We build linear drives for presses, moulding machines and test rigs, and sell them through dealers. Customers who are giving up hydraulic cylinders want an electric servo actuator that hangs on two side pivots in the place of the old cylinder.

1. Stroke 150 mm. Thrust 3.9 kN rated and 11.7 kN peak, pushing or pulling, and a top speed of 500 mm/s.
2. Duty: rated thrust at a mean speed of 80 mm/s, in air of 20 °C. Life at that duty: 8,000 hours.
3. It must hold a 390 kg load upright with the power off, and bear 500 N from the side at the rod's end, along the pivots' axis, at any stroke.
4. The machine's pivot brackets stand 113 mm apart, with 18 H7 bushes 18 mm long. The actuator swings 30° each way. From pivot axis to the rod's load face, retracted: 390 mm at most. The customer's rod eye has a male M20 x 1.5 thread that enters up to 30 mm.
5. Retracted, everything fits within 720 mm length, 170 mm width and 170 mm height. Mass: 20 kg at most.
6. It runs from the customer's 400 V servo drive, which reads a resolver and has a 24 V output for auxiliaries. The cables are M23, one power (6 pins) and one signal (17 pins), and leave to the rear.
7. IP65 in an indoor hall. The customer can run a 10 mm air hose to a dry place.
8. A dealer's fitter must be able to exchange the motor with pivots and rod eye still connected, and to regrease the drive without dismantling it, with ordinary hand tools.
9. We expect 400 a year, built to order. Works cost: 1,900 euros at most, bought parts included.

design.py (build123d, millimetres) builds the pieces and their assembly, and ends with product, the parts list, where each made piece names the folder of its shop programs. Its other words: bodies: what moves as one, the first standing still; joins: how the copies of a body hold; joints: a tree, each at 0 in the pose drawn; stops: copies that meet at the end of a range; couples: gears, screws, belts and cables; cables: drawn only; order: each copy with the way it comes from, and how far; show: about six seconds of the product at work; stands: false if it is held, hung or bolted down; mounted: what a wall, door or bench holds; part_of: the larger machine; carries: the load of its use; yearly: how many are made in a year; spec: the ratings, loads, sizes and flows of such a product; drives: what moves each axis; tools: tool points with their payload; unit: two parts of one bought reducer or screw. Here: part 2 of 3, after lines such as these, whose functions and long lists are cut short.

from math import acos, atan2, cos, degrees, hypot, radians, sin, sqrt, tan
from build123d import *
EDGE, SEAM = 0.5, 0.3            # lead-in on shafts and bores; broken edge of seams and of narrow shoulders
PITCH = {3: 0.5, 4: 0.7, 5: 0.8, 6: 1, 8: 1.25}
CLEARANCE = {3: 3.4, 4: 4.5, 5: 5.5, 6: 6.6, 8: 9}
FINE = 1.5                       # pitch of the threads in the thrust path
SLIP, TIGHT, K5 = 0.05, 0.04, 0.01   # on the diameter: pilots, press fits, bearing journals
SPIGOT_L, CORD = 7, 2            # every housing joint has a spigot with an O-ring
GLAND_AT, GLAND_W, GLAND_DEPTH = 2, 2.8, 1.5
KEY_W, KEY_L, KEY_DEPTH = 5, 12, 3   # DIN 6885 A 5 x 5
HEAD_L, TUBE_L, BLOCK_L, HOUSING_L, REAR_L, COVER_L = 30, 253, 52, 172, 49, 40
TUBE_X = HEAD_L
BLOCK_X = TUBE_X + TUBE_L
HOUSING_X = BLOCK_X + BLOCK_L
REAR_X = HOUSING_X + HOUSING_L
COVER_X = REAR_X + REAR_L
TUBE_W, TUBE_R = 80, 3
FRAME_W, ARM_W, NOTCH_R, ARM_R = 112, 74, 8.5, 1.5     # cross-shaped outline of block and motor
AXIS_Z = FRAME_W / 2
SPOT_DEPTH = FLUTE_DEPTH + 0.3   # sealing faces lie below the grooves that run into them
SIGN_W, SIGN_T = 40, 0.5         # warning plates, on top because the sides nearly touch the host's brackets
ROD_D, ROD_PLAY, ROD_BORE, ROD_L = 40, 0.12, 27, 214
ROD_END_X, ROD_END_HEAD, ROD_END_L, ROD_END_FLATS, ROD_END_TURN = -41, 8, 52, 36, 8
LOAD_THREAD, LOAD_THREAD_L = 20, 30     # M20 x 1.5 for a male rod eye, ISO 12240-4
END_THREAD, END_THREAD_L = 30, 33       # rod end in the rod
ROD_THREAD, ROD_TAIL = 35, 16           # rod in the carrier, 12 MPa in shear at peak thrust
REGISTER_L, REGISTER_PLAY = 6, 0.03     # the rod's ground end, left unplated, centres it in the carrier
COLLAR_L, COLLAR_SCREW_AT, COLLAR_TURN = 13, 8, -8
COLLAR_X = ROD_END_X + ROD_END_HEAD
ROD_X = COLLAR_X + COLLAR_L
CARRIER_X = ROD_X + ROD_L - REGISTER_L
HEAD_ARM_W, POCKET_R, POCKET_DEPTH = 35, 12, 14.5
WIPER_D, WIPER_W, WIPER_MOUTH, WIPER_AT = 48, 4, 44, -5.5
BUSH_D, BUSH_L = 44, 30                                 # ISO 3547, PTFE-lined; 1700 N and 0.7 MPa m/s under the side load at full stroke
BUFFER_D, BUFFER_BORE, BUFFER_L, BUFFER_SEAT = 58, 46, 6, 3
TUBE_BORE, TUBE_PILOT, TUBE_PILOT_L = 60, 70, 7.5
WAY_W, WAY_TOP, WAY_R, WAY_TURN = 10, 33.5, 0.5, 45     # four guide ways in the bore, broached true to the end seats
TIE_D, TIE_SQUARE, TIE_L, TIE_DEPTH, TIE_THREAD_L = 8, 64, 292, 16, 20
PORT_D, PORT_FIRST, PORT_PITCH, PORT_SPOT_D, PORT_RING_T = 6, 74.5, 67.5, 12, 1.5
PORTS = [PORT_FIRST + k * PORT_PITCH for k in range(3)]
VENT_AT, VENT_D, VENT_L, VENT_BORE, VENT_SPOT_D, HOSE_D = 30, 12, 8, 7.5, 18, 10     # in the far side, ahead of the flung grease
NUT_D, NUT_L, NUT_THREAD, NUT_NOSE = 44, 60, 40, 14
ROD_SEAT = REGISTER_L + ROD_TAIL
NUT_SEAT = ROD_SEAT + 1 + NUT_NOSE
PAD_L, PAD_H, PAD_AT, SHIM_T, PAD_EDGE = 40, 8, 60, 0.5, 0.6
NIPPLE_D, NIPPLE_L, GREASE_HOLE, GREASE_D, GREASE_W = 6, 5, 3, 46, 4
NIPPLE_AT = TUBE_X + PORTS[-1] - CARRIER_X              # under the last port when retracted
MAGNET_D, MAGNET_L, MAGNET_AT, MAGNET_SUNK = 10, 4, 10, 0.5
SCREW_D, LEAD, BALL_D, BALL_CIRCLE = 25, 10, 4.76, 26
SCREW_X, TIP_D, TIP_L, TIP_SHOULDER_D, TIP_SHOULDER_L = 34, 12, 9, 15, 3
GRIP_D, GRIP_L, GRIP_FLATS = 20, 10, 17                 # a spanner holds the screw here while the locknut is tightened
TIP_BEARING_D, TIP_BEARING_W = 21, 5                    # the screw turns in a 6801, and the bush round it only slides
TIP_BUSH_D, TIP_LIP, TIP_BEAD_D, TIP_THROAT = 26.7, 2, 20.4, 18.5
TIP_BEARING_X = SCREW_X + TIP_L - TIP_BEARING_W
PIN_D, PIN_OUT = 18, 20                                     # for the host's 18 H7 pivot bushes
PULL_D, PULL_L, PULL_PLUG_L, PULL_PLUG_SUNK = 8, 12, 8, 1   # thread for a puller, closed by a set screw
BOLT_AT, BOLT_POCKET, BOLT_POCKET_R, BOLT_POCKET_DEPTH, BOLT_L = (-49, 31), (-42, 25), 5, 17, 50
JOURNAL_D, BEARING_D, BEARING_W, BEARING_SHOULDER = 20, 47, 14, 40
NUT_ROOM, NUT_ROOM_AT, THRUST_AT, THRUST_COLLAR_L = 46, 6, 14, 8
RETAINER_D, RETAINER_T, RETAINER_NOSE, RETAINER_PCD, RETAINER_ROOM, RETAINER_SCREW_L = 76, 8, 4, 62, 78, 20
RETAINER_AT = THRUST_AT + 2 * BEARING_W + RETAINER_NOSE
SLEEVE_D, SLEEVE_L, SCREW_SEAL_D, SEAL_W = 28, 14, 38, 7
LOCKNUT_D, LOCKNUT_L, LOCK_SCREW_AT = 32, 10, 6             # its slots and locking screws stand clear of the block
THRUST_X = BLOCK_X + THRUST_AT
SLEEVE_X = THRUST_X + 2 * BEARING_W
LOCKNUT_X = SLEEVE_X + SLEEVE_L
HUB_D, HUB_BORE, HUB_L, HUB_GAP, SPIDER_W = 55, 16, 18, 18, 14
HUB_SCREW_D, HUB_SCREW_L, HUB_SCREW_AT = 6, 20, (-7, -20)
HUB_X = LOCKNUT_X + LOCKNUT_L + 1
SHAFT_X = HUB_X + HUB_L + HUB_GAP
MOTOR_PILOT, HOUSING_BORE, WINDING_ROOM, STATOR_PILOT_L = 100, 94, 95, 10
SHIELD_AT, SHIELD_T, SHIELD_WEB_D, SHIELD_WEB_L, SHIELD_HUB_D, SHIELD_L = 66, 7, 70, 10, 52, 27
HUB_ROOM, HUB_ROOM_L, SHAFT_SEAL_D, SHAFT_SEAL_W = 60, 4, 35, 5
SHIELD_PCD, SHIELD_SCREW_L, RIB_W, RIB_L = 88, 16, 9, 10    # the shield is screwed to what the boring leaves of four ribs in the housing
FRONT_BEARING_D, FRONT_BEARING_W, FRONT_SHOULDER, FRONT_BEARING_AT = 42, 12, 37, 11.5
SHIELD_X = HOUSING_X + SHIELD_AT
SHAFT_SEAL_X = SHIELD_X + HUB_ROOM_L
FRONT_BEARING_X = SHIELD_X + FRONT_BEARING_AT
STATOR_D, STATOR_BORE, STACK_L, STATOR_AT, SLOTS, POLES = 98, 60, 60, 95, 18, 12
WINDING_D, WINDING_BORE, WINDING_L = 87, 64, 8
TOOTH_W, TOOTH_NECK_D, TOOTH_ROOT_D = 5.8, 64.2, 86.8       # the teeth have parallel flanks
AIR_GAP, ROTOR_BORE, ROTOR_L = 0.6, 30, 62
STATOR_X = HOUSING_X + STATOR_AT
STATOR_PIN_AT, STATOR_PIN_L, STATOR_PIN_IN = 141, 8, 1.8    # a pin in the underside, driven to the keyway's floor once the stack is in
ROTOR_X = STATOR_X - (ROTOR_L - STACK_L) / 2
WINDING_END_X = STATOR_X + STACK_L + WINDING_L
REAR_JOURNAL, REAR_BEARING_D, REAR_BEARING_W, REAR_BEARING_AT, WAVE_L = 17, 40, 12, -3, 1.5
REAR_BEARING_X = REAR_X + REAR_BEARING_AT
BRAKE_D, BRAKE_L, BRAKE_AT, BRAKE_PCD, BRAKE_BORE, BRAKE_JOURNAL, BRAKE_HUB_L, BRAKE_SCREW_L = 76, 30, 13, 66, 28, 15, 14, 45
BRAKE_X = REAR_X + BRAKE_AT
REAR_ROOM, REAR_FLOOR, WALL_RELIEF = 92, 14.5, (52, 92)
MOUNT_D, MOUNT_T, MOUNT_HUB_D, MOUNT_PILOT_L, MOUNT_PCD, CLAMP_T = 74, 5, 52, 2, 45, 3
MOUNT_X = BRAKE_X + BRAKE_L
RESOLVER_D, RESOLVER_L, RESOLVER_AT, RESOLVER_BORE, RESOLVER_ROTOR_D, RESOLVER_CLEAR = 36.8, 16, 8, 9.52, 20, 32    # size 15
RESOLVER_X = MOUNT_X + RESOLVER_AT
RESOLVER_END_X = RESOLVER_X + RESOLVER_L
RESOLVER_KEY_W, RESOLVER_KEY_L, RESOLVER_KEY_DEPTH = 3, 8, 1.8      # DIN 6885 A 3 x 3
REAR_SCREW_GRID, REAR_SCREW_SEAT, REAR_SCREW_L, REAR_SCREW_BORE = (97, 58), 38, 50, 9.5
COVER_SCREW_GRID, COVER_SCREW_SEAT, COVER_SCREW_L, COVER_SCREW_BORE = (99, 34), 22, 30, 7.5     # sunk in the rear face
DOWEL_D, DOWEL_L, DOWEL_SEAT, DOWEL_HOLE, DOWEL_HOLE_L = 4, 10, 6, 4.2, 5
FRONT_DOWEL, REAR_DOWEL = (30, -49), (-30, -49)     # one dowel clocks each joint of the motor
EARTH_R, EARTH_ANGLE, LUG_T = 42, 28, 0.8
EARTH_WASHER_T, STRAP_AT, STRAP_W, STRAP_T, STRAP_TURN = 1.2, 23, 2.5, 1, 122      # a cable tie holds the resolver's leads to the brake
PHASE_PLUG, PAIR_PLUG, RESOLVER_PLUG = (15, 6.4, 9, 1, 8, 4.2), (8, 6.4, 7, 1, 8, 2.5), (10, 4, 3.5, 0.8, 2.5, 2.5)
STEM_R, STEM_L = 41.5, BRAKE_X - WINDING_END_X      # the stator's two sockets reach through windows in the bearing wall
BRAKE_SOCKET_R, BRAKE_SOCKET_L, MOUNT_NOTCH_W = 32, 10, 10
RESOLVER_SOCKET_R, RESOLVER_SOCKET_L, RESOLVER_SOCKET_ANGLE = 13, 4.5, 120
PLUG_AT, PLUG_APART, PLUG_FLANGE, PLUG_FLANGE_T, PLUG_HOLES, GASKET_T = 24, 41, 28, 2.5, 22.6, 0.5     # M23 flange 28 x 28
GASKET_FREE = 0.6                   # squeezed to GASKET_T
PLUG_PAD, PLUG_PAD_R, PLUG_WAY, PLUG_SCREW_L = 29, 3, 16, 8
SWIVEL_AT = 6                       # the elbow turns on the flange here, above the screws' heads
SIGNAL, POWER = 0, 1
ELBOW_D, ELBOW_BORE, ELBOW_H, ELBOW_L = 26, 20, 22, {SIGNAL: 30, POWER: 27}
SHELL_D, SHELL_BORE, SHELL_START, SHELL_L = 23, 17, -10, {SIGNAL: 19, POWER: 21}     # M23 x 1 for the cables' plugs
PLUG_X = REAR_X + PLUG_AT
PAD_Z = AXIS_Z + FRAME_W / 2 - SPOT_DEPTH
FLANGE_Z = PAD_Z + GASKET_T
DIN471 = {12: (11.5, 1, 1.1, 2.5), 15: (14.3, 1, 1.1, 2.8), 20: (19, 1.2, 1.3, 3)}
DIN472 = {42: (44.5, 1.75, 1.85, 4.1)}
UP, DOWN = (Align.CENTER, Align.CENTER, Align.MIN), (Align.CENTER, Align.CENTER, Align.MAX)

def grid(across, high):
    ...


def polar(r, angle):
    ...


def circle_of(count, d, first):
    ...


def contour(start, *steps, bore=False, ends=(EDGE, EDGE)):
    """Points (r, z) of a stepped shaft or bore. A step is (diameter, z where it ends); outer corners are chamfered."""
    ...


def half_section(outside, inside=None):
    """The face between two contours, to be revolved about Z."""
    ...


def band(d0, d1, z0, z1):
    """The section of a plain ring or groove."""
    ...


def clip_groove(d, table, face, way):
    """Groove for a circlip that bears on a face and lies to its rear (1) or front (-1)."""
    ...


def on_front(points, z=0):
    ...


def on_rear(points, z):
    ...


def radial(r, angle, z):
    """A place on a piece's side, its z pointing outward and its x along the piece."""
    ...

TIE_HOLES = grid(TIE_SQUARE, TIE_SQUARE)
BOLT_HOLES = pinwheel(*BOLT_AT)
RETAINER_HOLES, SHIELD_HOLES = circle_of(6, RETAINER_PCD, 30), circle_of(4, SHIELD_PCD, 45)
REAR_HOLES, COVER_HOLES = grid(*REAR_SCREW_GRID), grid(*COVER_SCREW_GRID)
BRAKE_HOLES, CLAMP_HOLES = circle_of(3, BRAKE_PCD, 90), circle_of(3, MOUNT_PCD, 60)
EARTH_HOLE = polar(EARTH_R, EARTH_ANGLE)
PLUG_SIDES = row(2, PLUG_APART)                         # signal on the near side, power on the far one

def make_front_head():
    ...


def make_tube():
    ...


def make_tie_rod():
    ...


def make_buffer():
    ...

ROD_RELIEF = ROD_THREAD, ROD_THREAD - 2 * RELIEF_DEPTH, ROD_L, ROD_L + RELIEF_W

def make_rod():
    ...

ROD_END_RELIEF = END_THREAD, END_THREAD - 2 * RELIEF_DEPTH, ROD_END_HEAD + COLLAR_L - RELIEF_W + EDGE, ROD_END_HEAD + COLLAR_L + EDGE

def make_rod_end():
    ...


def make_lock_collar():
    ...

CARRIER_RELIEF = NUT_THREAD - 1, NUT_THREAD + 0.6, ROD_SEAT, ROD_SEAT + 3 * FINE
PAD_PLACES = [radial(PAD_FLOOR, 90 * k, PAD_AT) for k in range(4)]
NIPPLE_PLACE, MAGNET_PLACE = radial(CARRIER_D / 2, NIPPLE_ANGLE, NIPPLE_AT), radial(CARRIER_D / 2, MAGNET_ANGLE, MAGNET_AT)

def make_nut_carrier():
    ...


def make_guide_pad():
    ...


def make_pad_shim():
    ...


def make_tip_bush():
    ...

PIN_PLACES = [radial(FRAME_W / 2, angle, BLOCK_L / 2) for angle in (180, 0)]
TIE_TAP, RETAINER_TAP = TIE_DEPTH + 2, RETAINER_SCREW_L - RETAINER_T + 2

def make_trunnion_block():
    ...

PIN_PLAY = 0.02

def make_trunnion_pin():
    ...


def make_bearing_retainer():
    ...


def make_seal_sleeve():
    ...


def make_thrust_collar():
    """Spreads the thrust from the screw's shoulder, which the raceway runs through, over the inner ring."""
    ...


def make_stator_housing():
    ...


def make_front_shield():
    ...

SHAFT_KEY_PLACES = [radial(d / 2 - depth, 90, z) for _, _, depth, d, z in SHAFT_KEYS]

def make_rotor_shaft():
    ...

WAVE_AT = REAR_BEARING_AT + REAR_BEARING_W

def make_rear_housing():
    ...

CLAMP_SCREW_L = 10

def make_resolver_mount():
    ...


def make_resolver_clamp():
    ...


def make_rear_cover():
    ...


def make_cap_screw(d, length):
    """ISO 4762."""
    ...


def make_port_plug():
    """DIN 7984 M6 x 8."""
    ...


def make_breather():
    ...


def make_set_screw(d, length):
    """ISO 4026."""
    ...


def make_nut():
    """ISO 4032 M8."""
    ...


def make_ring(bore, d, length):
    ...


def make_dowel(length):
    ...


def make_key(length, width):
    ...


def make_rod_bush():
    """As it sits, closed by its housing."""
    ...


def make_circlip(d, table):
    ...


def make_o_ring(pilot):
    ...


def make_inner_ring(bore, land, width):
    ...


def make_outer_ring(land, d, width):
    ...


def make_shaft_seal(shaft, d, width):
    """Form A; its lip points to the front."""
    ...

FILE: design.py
def make_wiper():
    r, outer = ROD_D / 2, WIPER_D / 2
    with BuildPart() as wiper:
        revolve(half_section([(r + 0.8, -2.5), (r + 2.2, 0), (outer, 0), (outer, WIPER_W)],
                             [(r - 0.2, -2.5), (r + 0.7, 1.2), (r - 0.2, 3.4), (r + 0.9, WIPER_W)]), Axis.Z)
    return wiper.part


def make_wave_spring():
    return make_ring(REAR_BEARING_D - 7, REAR_BEARING_D - 1, WAVE_L)


def make_grease_nipple():
    """Flush funnel type, driven in; it takes a needle nozzle."""
    r = NIPPLE_D / 2
    with BuildPart() as nipple:
        revolve(half_section(contour(-NIPPLE_L, (NIPPLE_D + 2 * TIGHT, 0), ends=(EDGE, 0)), [(1, -NIPPLE_L), (1, -1.2), (r - 0.6, 0)]), Axis.Z)
    return nipple.part


def make_magnet():
    with BuildPart() as magnet:
        revolve(half_section(contour(0, (MAGNET_D, MAGNET_L), ends=(0.2, 0.2))), Axis.Z)
    return magnet.part


def make_sign():
    """Printed plate with an adhesive back."""
    with BuildPart() as sign:
        with BuildSketch():
            RectangleRounded(SIGN_W, SIGN_W, 2)
        extrude(amount=SIGN_T)
    return sign.part


# ================================================================ bought pieces: drive train
SCREW_THREAD_START, SCREW_THREAD_END = TIP_L + TIP_SHOULDER_L + GRIP_L, THRUST_X - THRUST_COLLAR_L - SCREW_X
SCREW_KEY_PLACE = radial(HUB_BORE / 2 - KEY_DEPTH, 90, HUB_X + HUB_L / 2 - SCREW_X)


def ball_track():
    """One turn of the raceway."""
    r = BALL_CIRCLE / 2
    with BuildPart() as track:
        with BuildLine():
            Helix(LEAD, LEAD, r)
        with BuildSketch(Plane.XZ):
            with Locations((r, 0)):
                Circle(BALL_D / 2)
        sweep(is_frenet=True)
    return track.part


def make_ball_screw():
    """Rolled bar, both ends machined down from it."""
    with BuildPart() as screw:
        revolve(half_section(contour(
            0, (TIP_D + K5, TIP_L), (TIP_SHOULDER_D, TIP_L + TIP_SHOULDER_L), (GRIP_D, SCREW_THREAD_START), (SCREW_D, SCREW_THREAD_END), (JOURNAL_D + K5, SLEEVE_X - SCREW_X),
            (JOURNAL_D, HUB_X - SCREW_X), (HUB_BORE - PIN_PLAY, HUB_X + HUB_L - SCREW_X))), Axis.Z)
        revolve(band(*clip_groove(TIP_D, DIN471, TIP_BEARING_X - SCREW_X, -1)), Axis.Z, mode=Mode.SUBTRACT)
        with PolarLocations(GRIP_FLATS / 2, 2):
            Box(GRIP_D, GRIP_D, SCREW_THREAD_START, align=(Align.MIN, Align.CENTER, Align.MIN), mode=Mode.SUBTRACT)
        with BuildSketch(Plane(SCREW_KEY_PLACE)):
            SlotOverall(KEY_L, KEY_W)
        extrude(amount=KEY_W, mode=Mode.SUBTRACT)
        with Locations(*[Location((0, 0, z), 200) for z in range(SCREW_THREAD_START - 3, SCREW_THREAD_END + 3, LEAD)]):
            add(ball_track(), mode=Mode.SUBTRACT)
    return screw.part


def make_ball_nut():
    """Screw-in type: a threaded nose, a lube hole, and two holes for a pin spanner."""
    with BuildPart() as nut:
        revolve(half_section(contour(-NUT_NOSE, (NUT_THREAD, 0), (NUT_D, NUT_L)), contour(-NUT_NOSE, (SCREW_D + 0.2, NUT_L), bore=True)), Axis.Z)
        with Locations(radial(NUT_D / 2, 90, NIPPLE_AT - NUT_SEAT)):
            Cylinder(GREASE_HOLE / 2, NUT_D / 4, align=DOWN, mode=Mode.SUBTRACT)
        with Locations(*on_rear(circle_of(2, NUT_D - 8, 0), NUT_L)):
            Cylinder(2, 5, align=DOWN, mode=Mode.SUBTRACT)
    return nut.part


LOCK_SCREW_ANGLES, LOCK_SCREW_L = (45, 225), (LOCKNUT_D - JOURNAL_D) / 2
LOCK_SCREW_PLACES = [radial(LOCKNUT_D / 2, angle, LOCK_SCREW_AT) for angle in LOCK_SCREW_ANGLES]


def make_locknut():
    with BuildPart() as nut:
        revolve(half_section(contour(0, (SLEEVE_D, 1), (LOCKNUT_D, LOCKNUT_L)), contour(0, (JOURNAL_D, LOCKNUT_L), bore=True)), Axis.Z)
        with PolarLocations(LOCKNUT_D / 2, 4):
            Box(3.6, 4, LOCKNUT_L, align=UP, mode=Mode.SUBTRACT)
        with Locations(*LOCK_SCREW_PLACES):
            Hole(4 / 2, LOCK_SCREW_L + 1)
    return nut.part


def sectors(count, first, span, d0, d1):
    """Equal sectors of a ring."""
    with BuildSketch() as ring:
        for k in range(count):
            middle = first + 360 * k / count
            with BuildLine():
                Polyline(polar(d0 / 4, middle - span / 2), polar(d1, middle - span / 2), polar(d1, middle + span / 2), polar(d0 / 4, middle + span / 2), close=True)
            make_face()
        Circle(d1 / 2, mode=Mode.INTERSECT)
        Circle(d0 / 2, mode=Mode.SUBTRACT)
    return ring.sketch


def keyed_bore(d, width=KEY_W, depth=KEY_DEPTH):
    with BuildSketch() as bore:
        Circle(d / 2)
        Rectangle(width, d / 2 + width - depth + 0.3, align=(Align.CENTER, Align.MIN))
    return bore.sketch


HUB_SCREW_PLACE = Location(Plane((*HUB_SCREW_AT, HUB_L / 2), z_dir=(-1, 0, 0)))
JAW_SPAN, HUB_SLIT = 30, 1.5


def make_coupling_hub():
    """Three jaws, a keyway, and a slit that the clamp screw draws shut."""
    with BuildPart() as hub:
        revolve(half_section(contour(0, (HUB_D, HUB_L), ends=(EDGE, 0))), Axis.Z)
        extrude(Plane.XY.offset(HUB_L) * sectors(3, 90 + JAW_SPAN, JAW_SPAN, HUB_D / 2 + 1, HUB_D), (HUB_GAP + SPIDER_W) / 2)
        extrude(keyed_bore(HUB_BORE), HUB_L, mode=Mode.SUBTRACT)
        Box(HUB_SLIT, HUB_D, HUB_L, align=(Align.CENTER, Align.MAX, Align.MIN), mode=Mode.SUBTRACT)
        with Locations(HUB_SCREW_PLACE):
            Cylinder(5.5, HUB_D / 2, align=UP, mode=Mode.SUBTRACT)
            Cylinder(CLEARANCE[HUB_SCREW_D] / 2, -HUB_SCREW_AT[0], align=DOWN, mode=Mode.SUBTRACT)
            Cylinder(HUB_SCREW_D / 2, HUB_D, align=DOWN, mode=Mode.SUBTRACT)
    return hub.part


def make_spider():
    with BuildPart() as spider:
        extrude(sectors(6, 90, JAW_SPAN, HUB_D / 2 - 2, HUB_D - 0.5), SPIDER_W)
        revolve(band(HUB_BORE - 2, HUB_D / 2, 0, SPIDER_W), Axis.Z)
        with PolarLocations(HUB_D / 2 - 4, 6, start_angle=90):
            with Locations((0, 0, SPIDER_W / 2)):
                Cylinder(1.5, HUB_GAP)
    return spider.part


def stator_slots():
    with BuildSketch() as slots:
        Circle(TOOTH_ROOT_D / 2)
        Circle(TOOTH_NECK_D / 2, mode=Mode.SUBTRACT)
        with PolarLocations((TOOTH_NECK_D + TOOTH_ROOT_D) / 4, SLOTS, start_angle=180 / SLOTS):
            Rectangle(TOOTH_ROOT_D - TOOTH_NECK_D, TOOTH_W, mode=Mode.SUBTRACT)
    return slots.sketch


def make_stator_core():
    with BuildPart() as core:
        revolve(half_section(contour(0, (STATOR_D, STACK_L)), contour(0, (STATOR_BORE, STACK_L), bore=True, ends=(0, 0))), Axis.Z)
        extrude(stator_slots(), STACK_L, mode=Mode.SUBTRACT)
        with PolarLocations((STATOR_BORE + WINDING_BORE) / 4, SLOTS):
            Box(4, 2, STACK_L, align=UP, mode=Mode.SUBTRACT)
        with Locations((0, -STATOR_D / 2)):       # keyway in the rim, behind a tooth
            Box(DOWEL_D + 0.4, 2 * STATOR_PIN_IN, STACK_L, align=UP, mode=Mode.SUBTRACT)
    return core.part


def make_stator_winding():
    with BuildPart() as winding:
        extrude(stator_slots(), STACK_L)
        for start, ends in ((-WINDING_L, (2, 0)), (STACK_L, (0, 2))):
            revolve(half_section(contour(start, (WINDING_D, start + WINDING_L), ends=ends), contour(start, (WINDING_BORE, start + WINDING_L), bore=True, ends=ends)), Axis.Z)
    return winding.part


ROTOR_D, BAND_T = STATOR_BORE - 2 * AIR_GAP, 0.3


def make_motor_rotor():
    """Back iron with its twelve magnets."""
    iron = ROTOR_D - 7
    with BuildPart() as rotor:
        revolve(half_section(contour(0, (iron, ROTOR_L), ends=(0, 0)), contour(0, (ROTOR_BORE, ROTOR_L), bore=True)), Axis.Z)
        extrude(sectors(POLES, 0, 25, iron - 1, ROTOR_D - 2 * BAND_T), ROTOR_L)
    return rotor.part


def make_rotor_band():
    return make_ring(ROTOR_D - 2 * BAND_T, ROTOR_D, ROTOR_L)


DISC_D, DISC_AT, DISC_T, BRAKE_GAP = 55, 4, 5, 0.15
SPLINE_ROOT, SPLINE_D, SPLINE_TEETH, SPLINE_PLAY = 23, 26, 12, 0.1


def make_brake():
    """End plate, armature, springs and coil, round the room of the disc."""
    with BuildPart() as brake:
        revolve(half_section(contour(0, (BRAKE_D, BRAKE_L)), contour(0, (BRAKE_BORE, BRAKE_L), bore=True)), Axis.Z)
        revolve(band(BRAKE_BORE, DISC_D + 2, DISC_AT - BRAKE_GAP, DISC_AT + DISC_T + BRAKE_GAP), Axis.Z, mode=Mode.SUBTRACT)
        revolve(band(BRAKE_D - 3, BRAKE_D, DISC_AT, DISC_AT + DISC_T), Axis.Z, mode=Mode.SUBTRACT)
        with Locations(*BRAKE_HOLES):
            Hole(CLEARANCE[4] / 2)
    return brake.part


def spline(play):
    with BuildSketch() as teeth:
        Circle(SPLINE_D / 2 + play)
        with PolarLocations(SPLINE_ROOT / 2 + play, SPLINE_TEETH):
            Rectangle(3, 3 - play, align=(Align.MIN, Align.CENTER), mode=Mode.SUBTRACT)
    return teeth.sketch


def make_brake_hub():
    with BuildPart() as hub:
        revolve(half_section(contour(0, (SPLINE_D + 0.2, BRAKE_HUB_L), ends=(1, 1))), Axis.Z)
        extrude(spline(0), BRAKE_HUB_L, mode=Mode.INTERSECT)
        extrude(keyed_bore(BRAKE_JOURNAL), BRAKE_HUB_L, mode=Mode.SUBTRACT)
    return hub.part


def make_brake_disc():
    """It slides on the hub's splines, 3 mm either way; the shaft shifts 0.4 at most, by end play and heat."""
    with BuildPart() as disc:
        revolve(half_section(contour(0, (DISC_D, DISC_T))), Axis.Z)
        extrude(spline(SPLINE_PLAY), DISC_T, mode=Mode.SUBTRACT)
    return disc.part


def make_resolver_stator():
    with BuildPart() as stator:
        revolve(half_section(contour(0, (RESOLVER_D, RESOLVER_L)), contour(0, (RESOLVER_ROTOR_D + 0.6, RESOLVER_L), bore=True)), Axis.Z)
    return stator.part


def make_resolver_rotor():
    with BuildPart() as rotor:
        revolve(half_section(contour(0, (RESOLVER_ROTOR_D, RESOLVER_L)), contour(0, (RESOLVER_BORE, RESOLVER_L), bore=True, ends=(0.3, 0.3))), Axis.Z)
        extrude(keyed_bore(RESOLVER_BORE, RESOLVER_KEY_W, RESOLVER_KEY_DEPTH), RESOLVER_L, mode=Mode.SUBTRACT)
    return rotor.part


# ================================================================ bought pieces: plugs inside the motor (they mate at z = 0; their poles lie along y)
BARB, BARB_W = 0.4, 2


def plug_outline(size):
    width, thickness, *_ = size
    with BuildSketch() as outline:
        RectangleRounded(thickness, width, thickness / 3)
    return outline.sketch


def plug_nose(size, play):
    """One corner is cut off as its key."""
    width, thickness, _, wall, *_ = size
    with BuildSketch() as nose:
        Rectangle(thickness - 2 * wall - play, width - 2 * wall - play)
        fillet(nose.vertices().sort_by(Axis((0, 0, 0), (1, 1, 0)))[:3], thickness / 6)
        chamfer(nose.vertices().sort_by(Axis((0, 0, 0), (1, 1, 0)))[-1], thickness / 4)
    return nose.sketch


def make_socket(size, length):
    _, thickness, depth, *_ = size
    with BuildPart() as socket:
        extrude(plug_outline(size), -length)
        extrude(plug_nose(size, 0), -depth, mode=Mode.SUBTRACT)
        with Locations((0, 0, -depth / 2)):
            Box(thickness, BARB_W + 0.4, depth / 2, align=(Align.MAX, Align.CENTER, Align.MAX), mode=Mode.SUBTRACT)
    return socket.part


def make_plug(size):
    """Its barb catches in the socket's window."""
    _, thickness, depth, wall, grip, _ = size
    side = wall - thickness / 2
    with BuildPart() as plug:
        extrude(plug_outline(size), grip)
        extrude(plug_nose(size, 0.1), 0.2 - depth)
        with BuildSketch(Plane.XZ):
            Polygon((side + 0.1, -depth / 2), (side - BARB, -depth / 2), (side + 0.1, 0.3 - depth), align=None)
        extrude(amount=BARB_W / 2, both=True)
    return plug.part


# ================================================================ bought pieces: connectors (z up, x to the rear)
def flange_outline():
    with BuildSketch() as outline:
        RectangleRounded(PLUG_FLANGE, PLUG_FLANGE, PLUG_PAD_R)
        Circle(PLUG_WAY / 2, mode=Mode.SUBTRACT)
        with GridLocations(PLUG_HOLES, PLUG_HOLES, 2, 2):
            Circle(CLEARANCE[3] / 2, mode=Mode.SUBTRACT)
    return outline.sketch


def make_connector_gasket():
    with BuildPart() as gasket:
        extrude(flange_outline(), GASKET_FREE)
    return gasket.part


GUSSET, GUSSET_W = [(-7, PLUG_FLANGE_T), (8, PLUG_FLANGE_T), (8, 17), (5, 17)], ELBOW_D + 0.8


def gusset(keep):
    """Under the barrel; the swivel's seam runs through it."""
    with BuildPart() as web:
        with BuildSketch(Plane.XZ):
            Polygon(*GUSSET, align=None)
        extrude(amount=GUSSET_W / 2, both=True)
        split(bisect_by=Plane.XY.offset(SWIVEL_AT), keep=keep)
    return web.part


def make_connector_flange():
    neck = SWIVEL_AT + 5
    with BuildPart() as flange:
        extrude(flange_outline(), PLUG_FLANGE_T)
        add(gusset(Keep.BOTTOM))
        revolve(half_section(contour(0, (ELBOW_D, SWIVEL_AT), (ELBOW_BORE - SLIP, neck), ends=(0, EDGE))), Axis.Z)
        Hole(PLUG_WAY / 2)
    return flange.part


def mitred(d, start, end):
    """A round column and a round barrel that meet in a mitre."""
    mitre = Plane((0, 0, ELBOW_H), z_dir=(1, 0, 1))
    with BuildPart() as barrel:
        with BuildSketch(Plane.YZ.offset(-d)):
            with Locations((0, ELBOW_H)):
                Circle(d / 2)
        extrude(amount=d + end)
        split(bisect_by=mitre, keep=Keep.TOP)
    with BuildPart() as bend:
        with Locations((0, 0, start)):
            Cylinder(d / 2, ELBOW_H + d, align=UP)
        split(bisect_by=mitre, keep=Keep.BOTTOM)
        add(barrel.part)
    return bend.part


def make_connector_elbow(side):
    with BuildPart() as elbow:
        add(mitred(ELBOW_D, SWIVEL_AT, ELBOW_L[side]))
        add(gusset(Keep.TOP))
        with BuildSketch(Plane.XZ):       # bosses of the housing's cap
            with Locations((10, 17.5)):
                Circle(2.8)
            with Locations((ELBOW_L[side] - 7, 17.5)):
                RectangleRounded(11, 4, 1.5)
        extrude(amount=ELBOW_D / 2 + 0.8, both=True)
        add(mitred(ELBOW_BORE, 0, ELBOW_L[side] + 1), mode=Mode.SUBTRACT)
    return elbow.part


INSERT_BEAD = SHELL_BORE - 1, SHELL_BORE + 1.6, 0.5, 2.5


def shell(*steps):
    with BuildPart() as sleeve:
        revolve(half_section(contour(SHELL_START, (ELBOW_BORE, 0), *steps), contour(SHELL_START, (SHELL_BORE, steps[-1][1]), bore=True, ends=(0, EDGE))), Axis.Z)
        revolve(band(*INSERT_BEAD), Axis.Z, mode=Mode.SUBTRACT)
    return sleeve.part


def make_signal_shell():
    return shell((SHELL_D + 1, 3), (SHELL_D - 0.6, 5), (SHELL_D, 15), (SHELL_D - 2, SHELL_L[SIGNAL]))


def make_power_shell():
    return shell((SHELL_D + 1, 2), (SHELL_D, 11), (SHELL_D - 3.6, SHELL_L[POWER]))


def contact_insert(pins, pin_d):
    """Insulator with its key and its pins."""
    with BuildPart() as insert:
        with Locations((0, 0, SHELL_START)):
            Cylinder(SHELL_BORE / 2, 18, align=UP)
        revolve(band(*INSERT_BEAD), Axis.Z)
        with Locations(*pins):
            Cylinder(pin_d / 2, 15, align=UP)
        with Locations((0, SHELL_BORE / 2 - 1, 0)):
            Box(2, 1.6, 17, align=UP)
    return insert.part


def make_signal_insert():
    return contact_insert(circle_of(11, 12, 270) + circle_of(5, 6.4, 90) + [(0, 0)], 1)


def make_power_insert():
    return contact_insert(circle_of(5, 10.4, 270) + [(0, 0)], 2)


def make_earth_lug():
    with BuildPart() as lug:
        Cylinder(3.5, LUG_T, align=UP)
        Box(3, 7, LUG_T, align=(Align.CENTER, Align.MIN, Align.MIN))
        with Locations((0, 5, 0)):
            Box(3.2, 4, 3.2, align=(Align.CENTER, Align.MIN, Align.MIN))
        Hole(4.3 / 2)
    return lug.part


def strap_loop(grow):
    """Round the brake, and over the leads that lie on it."""
    r, hump, centre = BRAKE_D / 2 + grow, 8 + grow, BRAKE_D / 2 - 6
    angle = degrees(acos((r - hump) / centre))
    x, y = polar(hump, angle)
    with BuildSketch() as loop:
        with BuildLine():
            back = ThreePointArc(polar(r, angle), (-r, 0), polar(r, -angle))
            nose = ThreePointArc((centre + x, -y), (centre + hump, 0), (centre + x, y))
            Line(back @ 1, nose @ 0)
            Line(nose @ 1, back @ 0)
        make_face()
    return loop.sketch


def make_cable_tie():
    with BuildPart() as strap:
        extrude(strap_loop(STRAP_T), STRAP_W)
        with Locations((0, BRAKE_D / 2, STRAP_W / 2)):
            Box(4.5, 4, 4.5, align=(Align.CENTER, Align.MIN, Align.CENTER))
        extrude(strap_loop(0), STRAP_W, mode=Mode.SUBTRACT)
    return strap.part


# ================================================================ places
def at(x, turn=0):
    """On the main axis, the piece's Z to the rear."""
    return Location(Plane((x, 0, AXIS_Z), x_dir=(0, 1, 0), z_dir=(1, 0, 0))) * Rot(0, 0, turn)


def forward(x):
    """On the main axis, the piece's Z to the front."""
    return at(x) * Rot(0, 180, 0)


def o_ring_at(x, way):
    return at(x + way * (GLAND_AT + GLAND_W / 2))


def connector(side, z=FLANGE_Z):
    return Location((PLUG_X, PLUG_SIDES[side], z))


def mouth(side):
    return Location(Plane((PLUG_X + ELBOW_L[side], PLUG_SIDES[side], FLANGE_Z + ELBOW_H), x_dir=(0, 1, 0), z_dir=(1, 0, 0)))


CARRIER = at(CARRIER_X, WAY_TURN)
SCREW_HUB, MOTOR_HUB = at(HUB_X), forward(SHAFT_X + HUB_L)
PORT_SEAT = TUBE_W / 2 - SPOT_DEPTH
TIE_X = BLOCK_X + TIE_DEPTH - TIE_L
RETAINER_X = BLOCK_X + RETAINER_AT
LAND_20, FRONT_LAND, LAND_17, LAND_12, WASHER_T = 28.6, 27, 24.4, 14.9, 1.6
STATOR_SOCKET, THERMISTOR_SOCKET = [at(WINDING_END_X + STEM_L, turn) * Pos(STEM_R, 0) for turn in (0, 180)]
BRAKE_SOCKET = at(MOUNT_X + BRAKE_SOCKET_L) * Pos(BRAKE_SOCKET_R, 0)
RESOLVER_SOCKET = at(RESOLVER_END_X + RESOLVER_SOCKET_L, RESOLVER_SOCKET_ANGLE) * Pos(RESOLVER_SOCKET_R, 0)
EARTH = at(REAR_X + REAR_FLOOR) * Pos(*EARTH_HOLE) * Rot(0, 0, EARTH_ANGLE + 8)

if __name__ == "__main__":
    tie_rod, nut, buffer, pin, key = make_tie_rod(), make_nut(), make_buffer(), make_trunnion_pin(), make_key(KEY_L, KEY_W)
    pad, shim, hub, hub_screw = make_guide_pad(), make_pad_shim(), make_coupling_hub(), make_cap_screw(HUB_SCREW_D, HUB_SCREW_L)
    plug, plug_ring = make_port_plug(), make_ring(6.7, 10.9, PORT_RING_T)
    inner_20, outer_47 = make_inner_ring(JOURNAL_D, LAND_20, BEARING_W), make_outer_ring(LAND_20, BEARING_D, BEARING_W)
    tube_o_ring, motor_o_ring = make_o_ring(TUBE_PILOT), make_o_ring(MOTOR_PILOT)
    bolt, retainer_screw, rear_screw = make_cap_screw(6, BOLT_L), make_cap_screw(5, RETAINER_SCREW_L), make_cap_screw(5, REAR_SCREW_L)
    brake_screw, cover_screw = make_cap_screw(4, BRAKE_SCREW_L), make_cap_screw(4, COVER_SCREW_L)
    clamp_screw, flange_screw = make_cap_screw(3, CLAMP_SCREW_L), make_cap_screw(3, PLUG_SCREW_L)
    gasket, flange, pair_plug, dowel = make_connector_gasket(), make_connector_flange(), make_plug(PAIR_PLUG), make_dowel(DOWEL_L)
    pin_plug, lock_screw, shield_screw = make_set_screw(PULL_D, PULL_PLUG_L), make_set_screw(4, LOCK_SCREW_L), make_cap_screw(4, SHIELD_SCREW_L)
    assembly = Compound(children=[
        at(BLOCK_X) * make_trunnion_block(),  # Trunnion block-1
        *[at(BLOCK_X) * place * pin for place in PIN_PLACES],  # Trunnion pin
        *[at(BLOCK_X) * place * Pos(0, 0, PIN_OUT - PULL_PLUG_SUNK) * pin_plug for place in PIN_PLACES],  # Pin plug
        *[at(THRUST_X + k * BEARING_W) * outer_47 for k in range(2)],  # Thrust bearing outer ring
        *[at(THRUST_X + k * BEARING_W) * inner_20 for k in range(2)],  # Thrust bearing inner ring
        at(RETAINER_X) * make_bearing_retainer(),  # Bearing retainer-1
        at(RETAINER_X + RETAINER_T - SEAL_W) * make_shaft_seal(SLEEVE_D, SCREW_SEAL_D, SEAL_W),  # Screw seal-1
        *[at(RETAINER_X) * place * retainer_screw for place in on_rear(RETAINER_HOLES, RETAINER_T)],  # Retainer screw
        *[at(BLOCK_X) * place * bolt for place in on_front(BOLT_HOLES, BOLT_POCKET_DEPTH)],  # Block screw
        at(BLOCK_X) * radial(FRAME_W / 2, 90, BLOCK_L / 2) * make_sign(),  # Prop plate-1
        at(TUBE_X) * make_tube(),  # Tube-1
        at(0) * make_front_head(),  # Front head-1
        at(0) * make_rod_bush(),  # Rod bush-1
        at(WIPER_AT) * make_wiper(),  # Wiper-1
        at(BUSH_L) * buffer,  # Buffer-1
        forward(BLOCK_X - SPIGOT_L + BUFFER_SEAT) * buffer,  # Buffer-2
        o_ring_at(TUBE_X, 1) * tube_o_ring,  # Tube O-ring-1
        o_ring_at(BLOCK_X, -1) * tube_o_ring,  # Tube O-ring-2

        *[at(TIE_X) * Pos(x, y) * tie_rod for x, y in TIE_HOLES],  # Tie rod
        *[at(0) * place * Rot(0, 0, 20) * nut for place in on_front(TIE_HOLES, POCKET_DEPTH)],  # Tie rod nut
        *[at(TUBE_X) * radial(PORT_SEAT, 90, z) * plug_ring for z in PORTS],  # Plug ring
        *[at(TUBE_X) * radial(PORT_SEAT + PORT_RING_T, 90, z) * plug for z in PORTS],  # Port plug
        at(TUBE_X) * radial(PORT_SEAT, 0, VENT_AT) * make_breather(),  # Breather-1
        at(ROD_X) * make_rod(),  # Rod-1
        at(ROD_END_X, ROD_END_TURN) * make_rod_end(),  # Rod end-1
        at(COLLAR_X, COLLAR_TURN) * make_lock_collar(),  # Lock collar-1
        at(COLLAR_X, COLLAR_TURN) * radial(END_THREAD / 2 + 4, 180, COLLAR_SCREW_AT) * make_set_screw(4, 4),  # Collar set screw-1
        CARRIER * make_nut_carrier(),  # Nut carrier-1
        *[CARRIER * place * shim for place in PAD_PLACES],  # Pad shim
        *[CARRIER * place * Pos(0, 0, SHIM_T) * pad for place in PAD_PLACES],  # Guide pad
        CARRIER * NIPPLE_PLACE * make_grease_nipple(),  # Grease nipple-1
        CARRIER * MAGNET_PLACE * Pos(0, 0, -MAGNET_L - MAGNET_SUNK) * make_magnet(),  # Switch magnet-1
        at(CARRIER_X + NUT_SEAT) * make_ball_nut(),  # Ball nut-1
        at(SCREW_X) * make_ball_screw(),  # Ball screw-1
        at(TIP_BEARING_X - TIP_LIP) * make_tip_bush(),  # Tip bush-1
        at(TIP_BEARING_X) * make_outer_ring(LAND_12, TIP_BEARING_D, TIP_BEARING_W),  # Tip bearing outer ring-1
        at(TIP_BEARING_X) * make_inner_ring(TIP_D, LAND_12, TIP_BEARING_W),  # Tip bearing inner ring-1
        forward(TIP_BEARING_X) * make_circlip(TIP_D, DIN471),  # Tip circlip-1
        at(THRUST_X - THRUST_COLLAR_L) * make_thrust_collar(),  # Thrust collar-1
        at(SLEEVE_X) * make_seal_sleeve(),  # Seal sleeve-1
        at(LOCKNUT_X) * make_locknut(),  # Locknut-1
        *[at(LOCKNUT_X) * place * lock_screw for place in LOCK_SCREW_PLACES],  # Locknut screw
        at(SCREW_X) * SCREW_KEY_PLACE * key,  # Key-1
        *[at(SHAFT_X) * place * key for place in SHAFT_KEY_PLACES[:2]],  # Key
        at(SHAFT_X) * SHAFT_KEY_PLACES[2] * make_key(RESOLVER_KEY_L, RESOLVER_KEY_W),  # Resolver key-1
        *[place * hub for place in (SCREW_HUB, MOTOR_HUB)],  # Coupling hub
        *[place * HUB_SCREW_PLACE * hub_screw for place in (SCREW_HUB, MOTOR_HUB)],  # Hub screw
        at(HUB_X + HUB_L + (HUB_GAP - SPIDER_W) / 2) * make_spider(),  # Coupling spider-1
        at(HOUSING_X) * make_stator_housing(),  # Stator housing-1
        at(HOUSING_X) * radial(FRAME_W / 2, 90, HOUSING_L / 2) * make_sign(),  # Hot-surface sign-1
        o_ring_at(HOUSING_X, 1) * motor_o_ring,  # Motor O-ring-1
        o_ring_at(REAR_X, -1) * motor_o_ring,  # Motor O-ring-2
        o_ring_at(SHIELD_X + SHIELD_T, -1) * motor_o_ring,  # Motor O-ring-3
        at(HOUSING_X + DOWEL_SEAT - DOWEL_L) * Pos(*FRONT_DOWEL) * dowel,  # Dowel-1
        *[at(x - DOWEL_SEAT) * Pos(*REAR_DOWEL) * dowel for x in (REAR_X, COVER_X)],  # Dowel
        at(HOUSING_X) * radial(STATOR_D / 2 - STATOR_PIN_IN, 270, STATOR_PIN_AT) * make_dowel(STATOR_PIN_L),  # Stator pin-1
        at(STATOR_X) * make_stator_core(),  # Stator core-1
        at(STATOR_X) * make_stator_winding(),  # Stator winding-1
        STATOR_SOCKET * make_socket(PHASE_PLUG, STEM_L),  # Stator socket-1
        THERMISTOR_SOCKET * make_socket(PAIR_PLUG, STEM_L),  # Thermistor-1
        at(SHIELD_X) * make_front_shield(),  # Front shield-1
        *[at(SHIELD_X) * place * shield_screw for place in on_front(SHIELD_HOLES)],  # Shield screw
        at(SHAFT_SEAL_X) * make_shaft_seal(JOURNAL_D, SHAFT_SEAL_D, SHAFT_SEAL_W),  # Shaft seal-1
        at(FRONT_BEARING_X) * make_outer_ring(FRONT_LAND, FRONT_BEARING_D, FRONT_BEARING_W),  # Front bearing outer ring-1
        at(FRONT_BEARING_X) * make_inner_ring(JOURNAL_D, FRONT_LAND, FRONT_BEARING_W),  # Front bearing inner ring-1
        at(FRONT_BEARING_X + FRONT_BEARING_W) * make_circlip(FRONT_BEARING_D, DIN472),  # Bearing circlip-1
        forward(FRONT_BEARING_X) * make_circlip(JOURNAL_D, DIN471),  # Shaft circlip-1
        at(SHAFT_X) * make_rotor_shaft(),  # Rotor shaft-1
        at(ROTOR_X) * make_motor_rotor(),  # Motor rotor-1
        at(ROTOR_X) * make_rotor_band(),  # Rotor band-1
        at(REAR_BEARING_X) * make_outer_ring(LAND_17, REAR_BEARING_D, REAR_BEARING_W),  # Rear bearing outer ring-1
        at(REAR_BEARING_X) * make_inner_ring(REAR_JOURNAL, LAND_17, REAR_BEARING_W),  # Rear bearing inner ring-1
        at(REAR_X + WAVE_AT) * make_wave_spring(),  # Wave spring-1
        at(REAR_X) * make_rear_housing(),  # Rear housing-1
        *[at(REAR_X) * place * rear_screw for place in on_rear(REAR_HOLES, REAR_SCREW_SEAT)],  # Rear housing screw
        at(BRAKE_X) * make_brake(),  # Brake-1
        BRAKE_SOCKET * make_socket(PAIR_PLUG, BRAKE_SOCKET_L),  # Brake socket-1
        at(BRAKE_X + DISC_AT) * make_brake_disc(),  # Brake disc-1
        at(BRAKE_X) * make_brake_hub(),  # Brake hub-1
        at(BRAKE_X + BRAKE_HUB_L) * make_circlip(BRAKE_JOURNAL, DIN471),  # Brake circlip-1
        at(MOUNT_X) * make_resolver_mount(),  # Resolver mount-1
        *[at(MOUNT_X) * place * brake_screw for place in on_rear(BRAKE_HOLES, MOUNT_T)],  # Brake screw
        at(RESOLVER_X) * make_resolver_stator(),  # Resolver stator-1
        RESOLVER_SOCKET * make_socket(RESOLVER_PLUG, RESOLVER_SOCKET_L),  # Resolver socket-1
        at(RESOLVER_X) * make_resolver_rotor(),  # Resolver rotor-1
        at(RESOLVER_END_X) * make_ring(8.4, 16, WASHER_T),  # Resolver washer-1
        at(RESOLVER_END_X + WASHER_T) * nut,  # Resolver nut-1
        at(RESOLVER_END_X) * make_resolver_clamp(),  # Resolver clamp-1
        *[at(RESOLVER_END_X) * place * clamp_screw for place in on_rear(CLAMP_HOLES, CLAMP_T)],  # Clamp screw
        EARTH * make_earth_lug(),  # Earth lug-1
        EARTH * Pos(0, 0, LUG_T) * make_ring(4.1, 7, EARTH_WASHER_T),  # Earth washer-1
        EARTH * Pos(0, 0, LUG_T + EARTH_WASHER_T) * make_cap_screw(4, 10),  # Earth screw-1
        STATOR_SOCKET * make_plug(PHASE_PLUG),  # Phase plug-1
        *[place * pair_plug for place in (THERMISTOR_SOCKET, BRAKE_SOCKET)],  # Two-pole plug
        RESOLVER_SOCKET * make_plug(RESOLVER_PLUG),  # Resolver plug-1
        at(BRAKE_X + STRAP_AT, STRAP_TURN) * make_cable_tie(),  # Cable tie-1
        at(COVER_X) * make_rear_cover(),  # Rear cover-1
        o_ring_at(COVER_X, -1) * make_o_ring(REAR_ROOM),  # Cover O-ring-1
        *[at(COVER_X) * place * cover_screw for place in on_rear(COVER_HOLES, COVER_SCREW_SEAT)],  # Cover screw
        *[connector(side, PAD_Z) * gasket for side in (SIGNAL, POWER)],  # Connector gasket
        *[connector(side) * flange for side in (SIGNAL, POWER)],  # Connector flange
        *[connector(side) * Pos(x, y, PLUG_FLANGE_T) * flange_screw for side in (SIGNAL, POWER) for x, y in grid(PLUG_HOLES, PLUG_HOLES)],  # Flange screw
        connector(SIGNAL) * make_connector_elbow(SIGNAL),  # Signal elbow-1
        connector(POWER) * make_connector_elbow(POWER),  # Power elbow-1
        mouth(SIGNAL) * make_signal_shell(),  # Signal shell-1
        mouth(SIGNAL) * make_signal_insert(),  # Signal insert-1
        mouth(POWER) * make_power_shell(),  # Power shell-1
        mouth(POWER) * make_power_insert(),  # Power insert-1
    ])


# ================================================================ product
def made(material, finish, *threads):
    return {"material": material, "finish": finish} | ({"threads": list(threads)} if threads else {})


def bought(name, material, finish, grams, *threads, **more):
    return {"bought": name, "material": material, "finish": finish, "grams": grams} | ({"threads": list(threads)} if threads else {}) | more


def standard(name, finish=None):
    return {"bought": name} | ({"finish": finish} if finish else {})


def thread(male, d, pitch, z0, z1, x=0, y=0):
    return {"male": male, "d": d, "pitch": pitch, "from": [x, y, z0], "to": [x, y, z1]}


def copies(name, count, first=1):
    return [f"{name}-{k}" for k in range(first, first + count)]


def put(names, way=None, travel=0):
    return {"put": [names] if isinstance(names, str) else names} | ({"from": list(way), "travel": travel} if way else {})


def outward(angle):
    return [0, *polar(1, angle)]


FRONT, REAR, ABOVE, BELOW = (-1, 0, 0), (1, 0, 0), (0, 0, 1), (0, 0, -1)
ANODISED, PAINTED, BLACKENED, ZINC = "#242327 anodised aluminium", "#1c1d20 paint", "blackened steel", "zinc steel"
STEEL, NITRILE = "bearing steel 100Cr6", "rubber NBR"
BALL_SCREW = "rolled ball screw 25 x 10, grade 7, five circuits of 4.76 mm balls, 30 kN dynamic, backlash 0.05, ends machined, with screw-in nut M40 x 1.5"
THRUST_BEARING = "angular-contact screw support bearing 20 x 47 x 14, 60 degrees, matched pair"
STATOR = "frameless servomotor stator 98 x 60 with keyway, potted heads and a keyed 3-pole socket, 400 V, 6.1 A, 7.3 Nm at stall, 22 Nm peak, class F"
ROTOR = "frameless servomotor rotor, 12 poles, N42SH, banded"
BRAKE = "spring-applied holding brake 24 V 18 W, 14 Nm, with splined hub and keyed socket"
RESOLVER = "frameless resolver size 15, one pole pair, 7 V 10 kHz, with keyway and keyed socket"
RECEPTACLES = "wired pair of M23 x 1 angled receptacles with swivelling elbows: signal, 17 pins; power, 6 pins, 630 V 28 A"

MADE = {
    "Trunnion block": made("aluminium 7075-T6", "#302f2c anodised aluminium", *[thread(False, TIE_D, PITCH[TIE_D], 0, TIE_TAP, x, y) for x, y in TIE_HOLES]),
    "Trunnion pin": made("alloy steel 42CrMo4", "steel", thread(False, PULL_D, PITCH[PULL_D], PIN_OUT, PIN_OUT - PULL_L)),
    "Bearing retainer": made("steel C45", BLACKENED),
    "Seal sleeve": made("alloy steel 42CrMo4", "steel"),
    "Thrust collar": made("alloy steel 42CrMo4", "steel"),
    "Tube": made("aluminium 6063-T6", ANODISED),
    "Front head": made("aluminium 6061-T6", ANODISED),
    "Buffer": made("TPU", "#c8a020 plastic"),     # cast polyurethane, 95 Shore A
    "Tie rod": made("alloy steel 42CrMo4", ZINC, thread(True, TIE_D, PITCH[TIE_D], 0, TIE_THREAD_L), thread(True, TIE_D, PITCH[TIE_D], TIE_L, TIE_L - TIE_THREAD_L)),
    "Rod": made("steel C45", "chrome", thread(False, END_THREAD, FINE, 0, END_THREAD_L), thread(True, ROD_THREAD, FINE, ROD_L + ROD_TAIL, ROD_RELIEF[3])),
    "Rod end": made("alloy steel 42CrMo4", "#57544b blackened steel", thread(False, LOAD_THREAD, FINE, 0, LOAD_THREAD_L), thread(True, END_THREAD, FINE, ROD_END_L, ROD_END_RELIEF[3])),
    "Lock collar": made("steel C45", "#2e343c blackened steel"),
    "Nut carrier": made("steel C45", BLACKENED, thread(False, ROD_THREAD, FINE, REGISTER_L, ROD_SEAT), thread(False, NUT_THREAD, FINE, NUT_SEAT, CARRIER_RELIEF[3])),
    "Guide pad": made("phenolic laminate", "brown plastic"),     # cotton fabric, as in guide rings: it keeps its size beside the hot nut
    "Pad shim": made("stainless steel 304", "stainless steel"),
    "Tip bush": made("acetal (POM)", "white plastic"),
    "Stator housing": made("aluminium 6063-T6", PAINTED),
    "Front shield": made("aluminium 6061-T6", "aluminium"),
    "Rotor shaft": made("alloy steel 42CrMo4", "steel"),
    "Rear housing": made("aluminium 6061-T6", PAINTED),
    "Resolver mount": made("aluminium 6061-T6", "aluminium"),
    "Resolver clamp": made("stainless steel 304", "stainless steel"),
    "Rear cover": made("aluminium 6061-T6", PAINTED),
}
BOUGHT = {
    "Ball screw": bought(BALL_SCREW, STEEL, "steel", 970, thread(True, JOURNAL_D, 1, HUB_X - SCREW_X, LOCKNUT_X - 2 - SCREW_X)),
    "Ball nut": bought(BALL_SCREW, STEEL, "steel", 520, thread(True, NUT_THREAD, FINE, -NUT_NOSE, 0)),
    "Thrust bearing outer ring": bought(THRUST_BEARING, STEEL, "steel", 90),
    "Thrust bearing inner ring": bought(THRUST_BEARING, STEEL, "steel", 36),
    "Locknut": bought("precision locknut M20 x 1, 32 x 10, tapped for two radial locking screws", "alloy steel 42CrMo4", BLACKENED, 35, thread(False, JOURNAL_D, 1, 0, LOCKNUT_L),
                      *[{"male": False, "d": 4, "pitch": PITCH[4], "from": [*polar(LOCKNUT_D / 2, angle), LOCK_SCREW_AT], "to": [*polar(JOURNAL_D / 2, angle), LOCK_SCREW_AT]}
                        for angle in LOCK_SCREW_ANGLES]),
    "Locknut screw": bought("brass-tipped set screw M4 x 6", "bolt steel 23MnB4", BLACKENED, 0.5, thread(True, 4, PITCH[4], 0, -LOCK_SCREW_L)),
    "Coupling hub": bought("short clamp hub of a backlash-free jaw coupling size 24, bore 16 with keyway", "aluminium 7075-T6", "aluminium", 120,
                           {"male": False, "d": HUB_SCREW_D, "pitch": PITCH[HUB_SCREW_D], "from": [HUB_SLIT / 2, HUB_SCREW_AT[1], HUB_L / 2], "to": [18, HUB_SCREW_AT[1], HUB_L / 2]}),
    # At 90 C it bears 1 / 2.2 of these figures: 27 Nm, 55 Nm peak
    "Coupling spider": bought("coupling spider size 24, polyurethane 98 Shore A, 60 Nm, 120 Nm peak", "TPU", "red plastic", 18),
    "Rod bush": bought("wrapped bush ISO 3547 40 x 44 x 30, steel-backed bronze with PTFE lining", "phosphor bronze", "bronze", 60),
    "Stator core": bought(STATOR, "electrical steel M270-35A", "grey steel", 1550),
    "Stator winding": bought(STATOR, "copper", "copper", 850),
    "Stator socket": bought(STATOR, "PBT-GF30 V0", "white plastic", 4),
    "Motor rotor": bought(ROTOR, "mild steel S235", "dark grey steel", 890),
    "Rotor band": bought(ROTOR, "stainless steel 304", "stainless steel", 27),
    "Thermistor": bought("PTC thermistor 155 C in the foot of a stem with a keyed socket", "PBT-GF30", "blue plastic", 1.5),
    "Brake": bought(BRAKE, "mild steel S235", ZINC, 780),
    "Brake disc": bought(BRAKE, "mild steel S235", "brown plastic", 50),
    "Brake hub": bought(BRAKE, "steel C45", "steel", 30),
    "Brake socket": bought(BRAKE, "PBT-GF30 V0", "white plastic", 1),
    "Resolver stator": bought(RESOLVER, "stainless steel 304", "stainless steel", 55),
    "Resolver rotor": bought(RESOLVER, "stainless steel 304", "copper", 25),
    "Resolver socket": bought(RESOLVER, "PBT-GF30 V0", "white plastic", 0.3),
    "Tip bearing outer ring": standard("BEARING 6801"),
    "Tip bearing inner ring": standard("BEARING 6801"),
    "Front bearing outer ring": standard("BEARING 6004"),
    "Front bearing inner ring": standard("BEARING 6004"),
    "Rear bearing outer ring": standard("BEARING 6203"),
    "Rear bearing inner ring": standard("BEARING 6203"),
    "Wave spring": bought("bearing preload wave spring 33 x 39, free height 3, 150 N", "spring steel", BLACKENED, 2),
    "Wiper": bought("double-lip rod wiper 40 x 48 x 4, polyurethane", "TPU", "black rubber", 3),
    "Screw seal": bought("shaft seal DIN 3760 A 28 x 38 x 7, FKM", "rubber FKM", "black rubber", 7),
    "Shaft seal": bought("shaft seal form A 20 x 35 x 5, FKM", "rubber FKM", "black rubber", 6),
    "Tube O-ring": standard(f"ORING {TUBE_PILOT - 2 * GLAND_DEPTH:g}x{CORD}"),
    "Motor O-ring": standard(f"ORING {MOTOR_PILOT - 2 * GLAND_DEPTH:g}x{CORD}"),
    "Cover O-ring": standard(f"ORING {REAR_ROOM - 2 * GLAND_DEPTH:g}x{CORD}"),
    "Tip circlip": bought("circlip DIN 471 12 x 1", "spring steel", BLACKENED, 1, flexible=True),
    "Brake circlip": bought("circlip DIN 471 15 x 1", "spring steel", BLACKENED, 1, flexible=True),
    "Shaft circlip": bought("circlip DIN 471 20 x 1.2", "spring steel", BLACKENED, 2, flexible=True),
    "Bearing circlip": bought("circlip DIN 472 42 x 1.75", "spring steel", BLACKENED, 6, flexible=True),
    "Key": bought("parallel key DIN 6885 A 5 x 5 x 12", "steel C45", "steel", 2),
    "Resolver key": bought("parallel key DIN 6885 A 3 x 3 x 8", "steel C45", "steel", 0.5),
    "Grease nipple": bought("flush drive-in funnel grease nipple 6 x 5", "free-cutting steel 11SMnPb30", ZINC, 1),
    "Switch magnet": standard(f"MAGNET {MAGNET_D}x{MAGNET_L}"),
    "Port plug": bought("low-head socket screw DIN 7984 M6 x 8, stainless", "stainless steel 304", "stainless steel", 4, thread(True, PORT_D, PITCH[PORT_D], 0, -8)),
    "Plug ring": bought("copper sealing ring DIN 7603 C 6.5 x 11 x 1.5", "copper", "copper", 1),
    "Breather": bought("push-in fitting M12 x 1.5 for a 10 mm vent hose, bore 7.5, with seal", "brass C360", "nickel", 22, thread(True, VENT_D, FINE, 0, -VENT_L)),
    "Dowel": standard(f"ISO2338 {DOWEL_D}x{DOWEL_L}"),
    "Stator pin": standard(f"ISO2338 {DOWEL_D}x{STATOR_PIN_L}"),
    "Tie rod nut": standard("ISO4032 M8", ZINC),
    "Block screw": standard(f"ISO4762 M6x{BOLT_L}", ZINC),
    "Retainer screw": standard(f"ISO4762 M5x{RETAINER_SCREW_L}"),
    "Hub screw": standard(f"ISO4762 M{HUB_SCREW_D}x{HUB_SCREW_L}"),
    "Shield screw": standard(f"ISO4762 M4x{SHIELD_SCREW_L}"),
    "Pin plug": standard(f"ISO4026 M{PULL_D}x{PULL_PLUG_L}", "stainless steel"),
    "Rear housing screw": standard(f"ISO4762 M5x{REAR_SCREW_L}"),
    "Brake screw": standard(f"ISO4762 M4x{BRAKE_SCREW_L}"),
    "Cover screw": standard(f"ISO4762 M4x{COVER_SCREW_L}", ZINC),
    "Clamp screw": standard(f"ISO4762 M3x{CLAMP_SCREW_L}"),
    "Flange screw": standard(f"ISO4762 M3x{PLUG_SCREW_L}", BLACKENED),
    "Earth screw": standard("ISO4762 M4x10", ZINC),
    "Collar set screw": standard("ISO4026 M4x4"),
    "Resolver washer": standard("ISO7089 M8"),
    "Resolver nut": standard("ISO4032 M8", ZINC),
    "Earth lug": bought("crimp ring terminal M4 for 1.5 mm2", "copper", "tin", 0.6),
    "Earth washer": bought("spring washer DIN 7980 M4", "spring steel", ZINC, 0.2),
    "Phase plug": bought("keyed latching plug, 3 poles, 600 V, 13 A, 25 A for 5 s", "PBT-GF30 V0", "white plastic", 2),
    "Two-pole plug": bought("keyed latching plug, 2 poles, 3 A", "PBT-GF30 V0", "white plastic", 0.7),
    "Resolver plug": bought("keyed latching plug, 6 poles, 1 A", "PA6", "white plastic", 0.2),
    "Cable tie": bought("cable tie 2.5 x 300, heat stabilised", "PA6", "black plastic", 0.8, flexible=True),
    "Prop plate": bought("adhesive steel plate 40 x 40 x 0.5, for 120 C, printed: The motor holds the load. Prop it before you loosen the four M6 screws",
                         "stainless steel 304", "#e0b000 paint", 6),
    "Hot-surface sign": bought("adhesive steel plate 40 x 40 x 0.5, for 120 C, printed with the warning sign for a hot surface", "stainless steel 304", "#e0b000 paint", 6),
    "Connector gasket": bought("flange gasket 28 x 28 for M23 receptacles", NITRILE, "black rubber", 1),
    "Connector flange": bought(RECEPTACLES, "zinc", PAINTED, 21),
    "Signal elbow": bought(RECEPTACLES, "zinc", PAINTED, 60),
    "Power elbow": bought(RECEPTACLES, "zinc", PAINTED, 56),
    "Signal shell": bought(RECEPTACLES, "brass C360", "nickel", 28, thread(True, SHELL_D, 1, 15, 5)),
    "Signal insert": bought(RECEPTACLES, "PBT-GF30 V0", "black plastic", 9),
    "Power shell": bought(RECEPTACLES, "brass C360", "nickel", 26, thread(True, SHELL_D, 1, 11, 2)),
    "Power insert": bought(RECEPTACLES, "PBT-GF30 V0", "black plastic", 12),
}

ROD_COPIES = ["Rod-1", "Rod end-1", "Lock collar-1", "Collar set screw-1", "Nut carrier-1", "Ball nut-1", "Grease nipple-1", "Switch magnet-1", *copies("Guide pad", 4), *copies("Pad shim", 4)]
SCREW_COPIES = ["Ball screw-1", "Tip bearing inner ring-1", "Tip circlip-1", "Thrust collar-1", *copies("Thrust bearing inner ring", 2), "Seal sleeve-1", "Locknut-1", *copies("Locknut screw", 2),
                "Key-1", "Coupling hub-1", "Hub screw-1", "Coupling spider-1"]
ROTOR_COPIES = ["Rotor shaft-1", "Coupling hub-2", "Hub screw-2", "Key-2", "Key-3", "Front bearing inner ring-1", "Shaft circlip-1", "Motor rotor-1", "Rotor band-1", "Rear bearing inner ring-1",
                "Brake hub-1", "Brake disc-1", "Brake circlip-1", "Resolver key-1", "Resolver rotor-1", "Resolver washer-1", "Resolver nut-1"]

# Duty: the skin sheds 230 W at 90 C in air of 20 C. That is rated thrust for good at a mean speed of up to 100 mm/s (winding 120 W, screw and bearings 70, iron 12, brake 18),
# so full speed at rated thrust for a fifth of each cycle, or for good at 1.5 kN. The drive's thermal model keeps to this.
# Life of the screw at rated thrust, ISO 3408-5: 4,500 km, or 12,600 hours of that duty; peak thrust is 39% of its dynamic rating.
MOTOR_RATED, MOTOR_PEAK, MOTOR_RPM, EFFICIENCY = 7.3, 22, 3000, 0.85
NEWTONS_PER_NM = 6283 / LEAD * EFFICIENCY
THRUST, PEAK_THRUST, SIDE_LOAD = round(MOTOR_RATED * NEWTONS_PER_NM, -2), round(MOTOR_PEAK * NEWTONS_PER_NM, -2), 500


BEND = 7.5      # radius of the leads' bends


def lead(d, colour, side, across, up, *onward):
    """A lead from a contact of a connector, round its elbow and down its neck; then onward, as (x, y, height over the axis, direction)."""
    y, z = PLUG_SIDES[side] + across, FLANGE_Z + ELBOW_H + up
    points = [(PLUG_X + ELBOW_L[side] + SHELL_START, y, z, FRONT), (PLUG_X - up + BEND, y, z, FRONT), (PLUG_X - up, y, z - BEND, BELOW), (PLUG_X - up, y, PAD_Z - 4, BELOW),
              *[(px, py, AXIS_Z + pz, way) for px, py, pz, way in onward]]
    return {"d": d, "finish": f"{colour} plastic", "through": [["housing", list(p[:3]), list(p[3])] for p in points]}


def pole(socket, size, place):
    """Where a lead enters the back of a plug; place counts pitches from its middle."""
    *_, grip, pitch = size
    end = (socket * Pos(0, place * pitch, grip)).position
    return end.X, end.Y, end.Z - AXIS_Z, FRONT
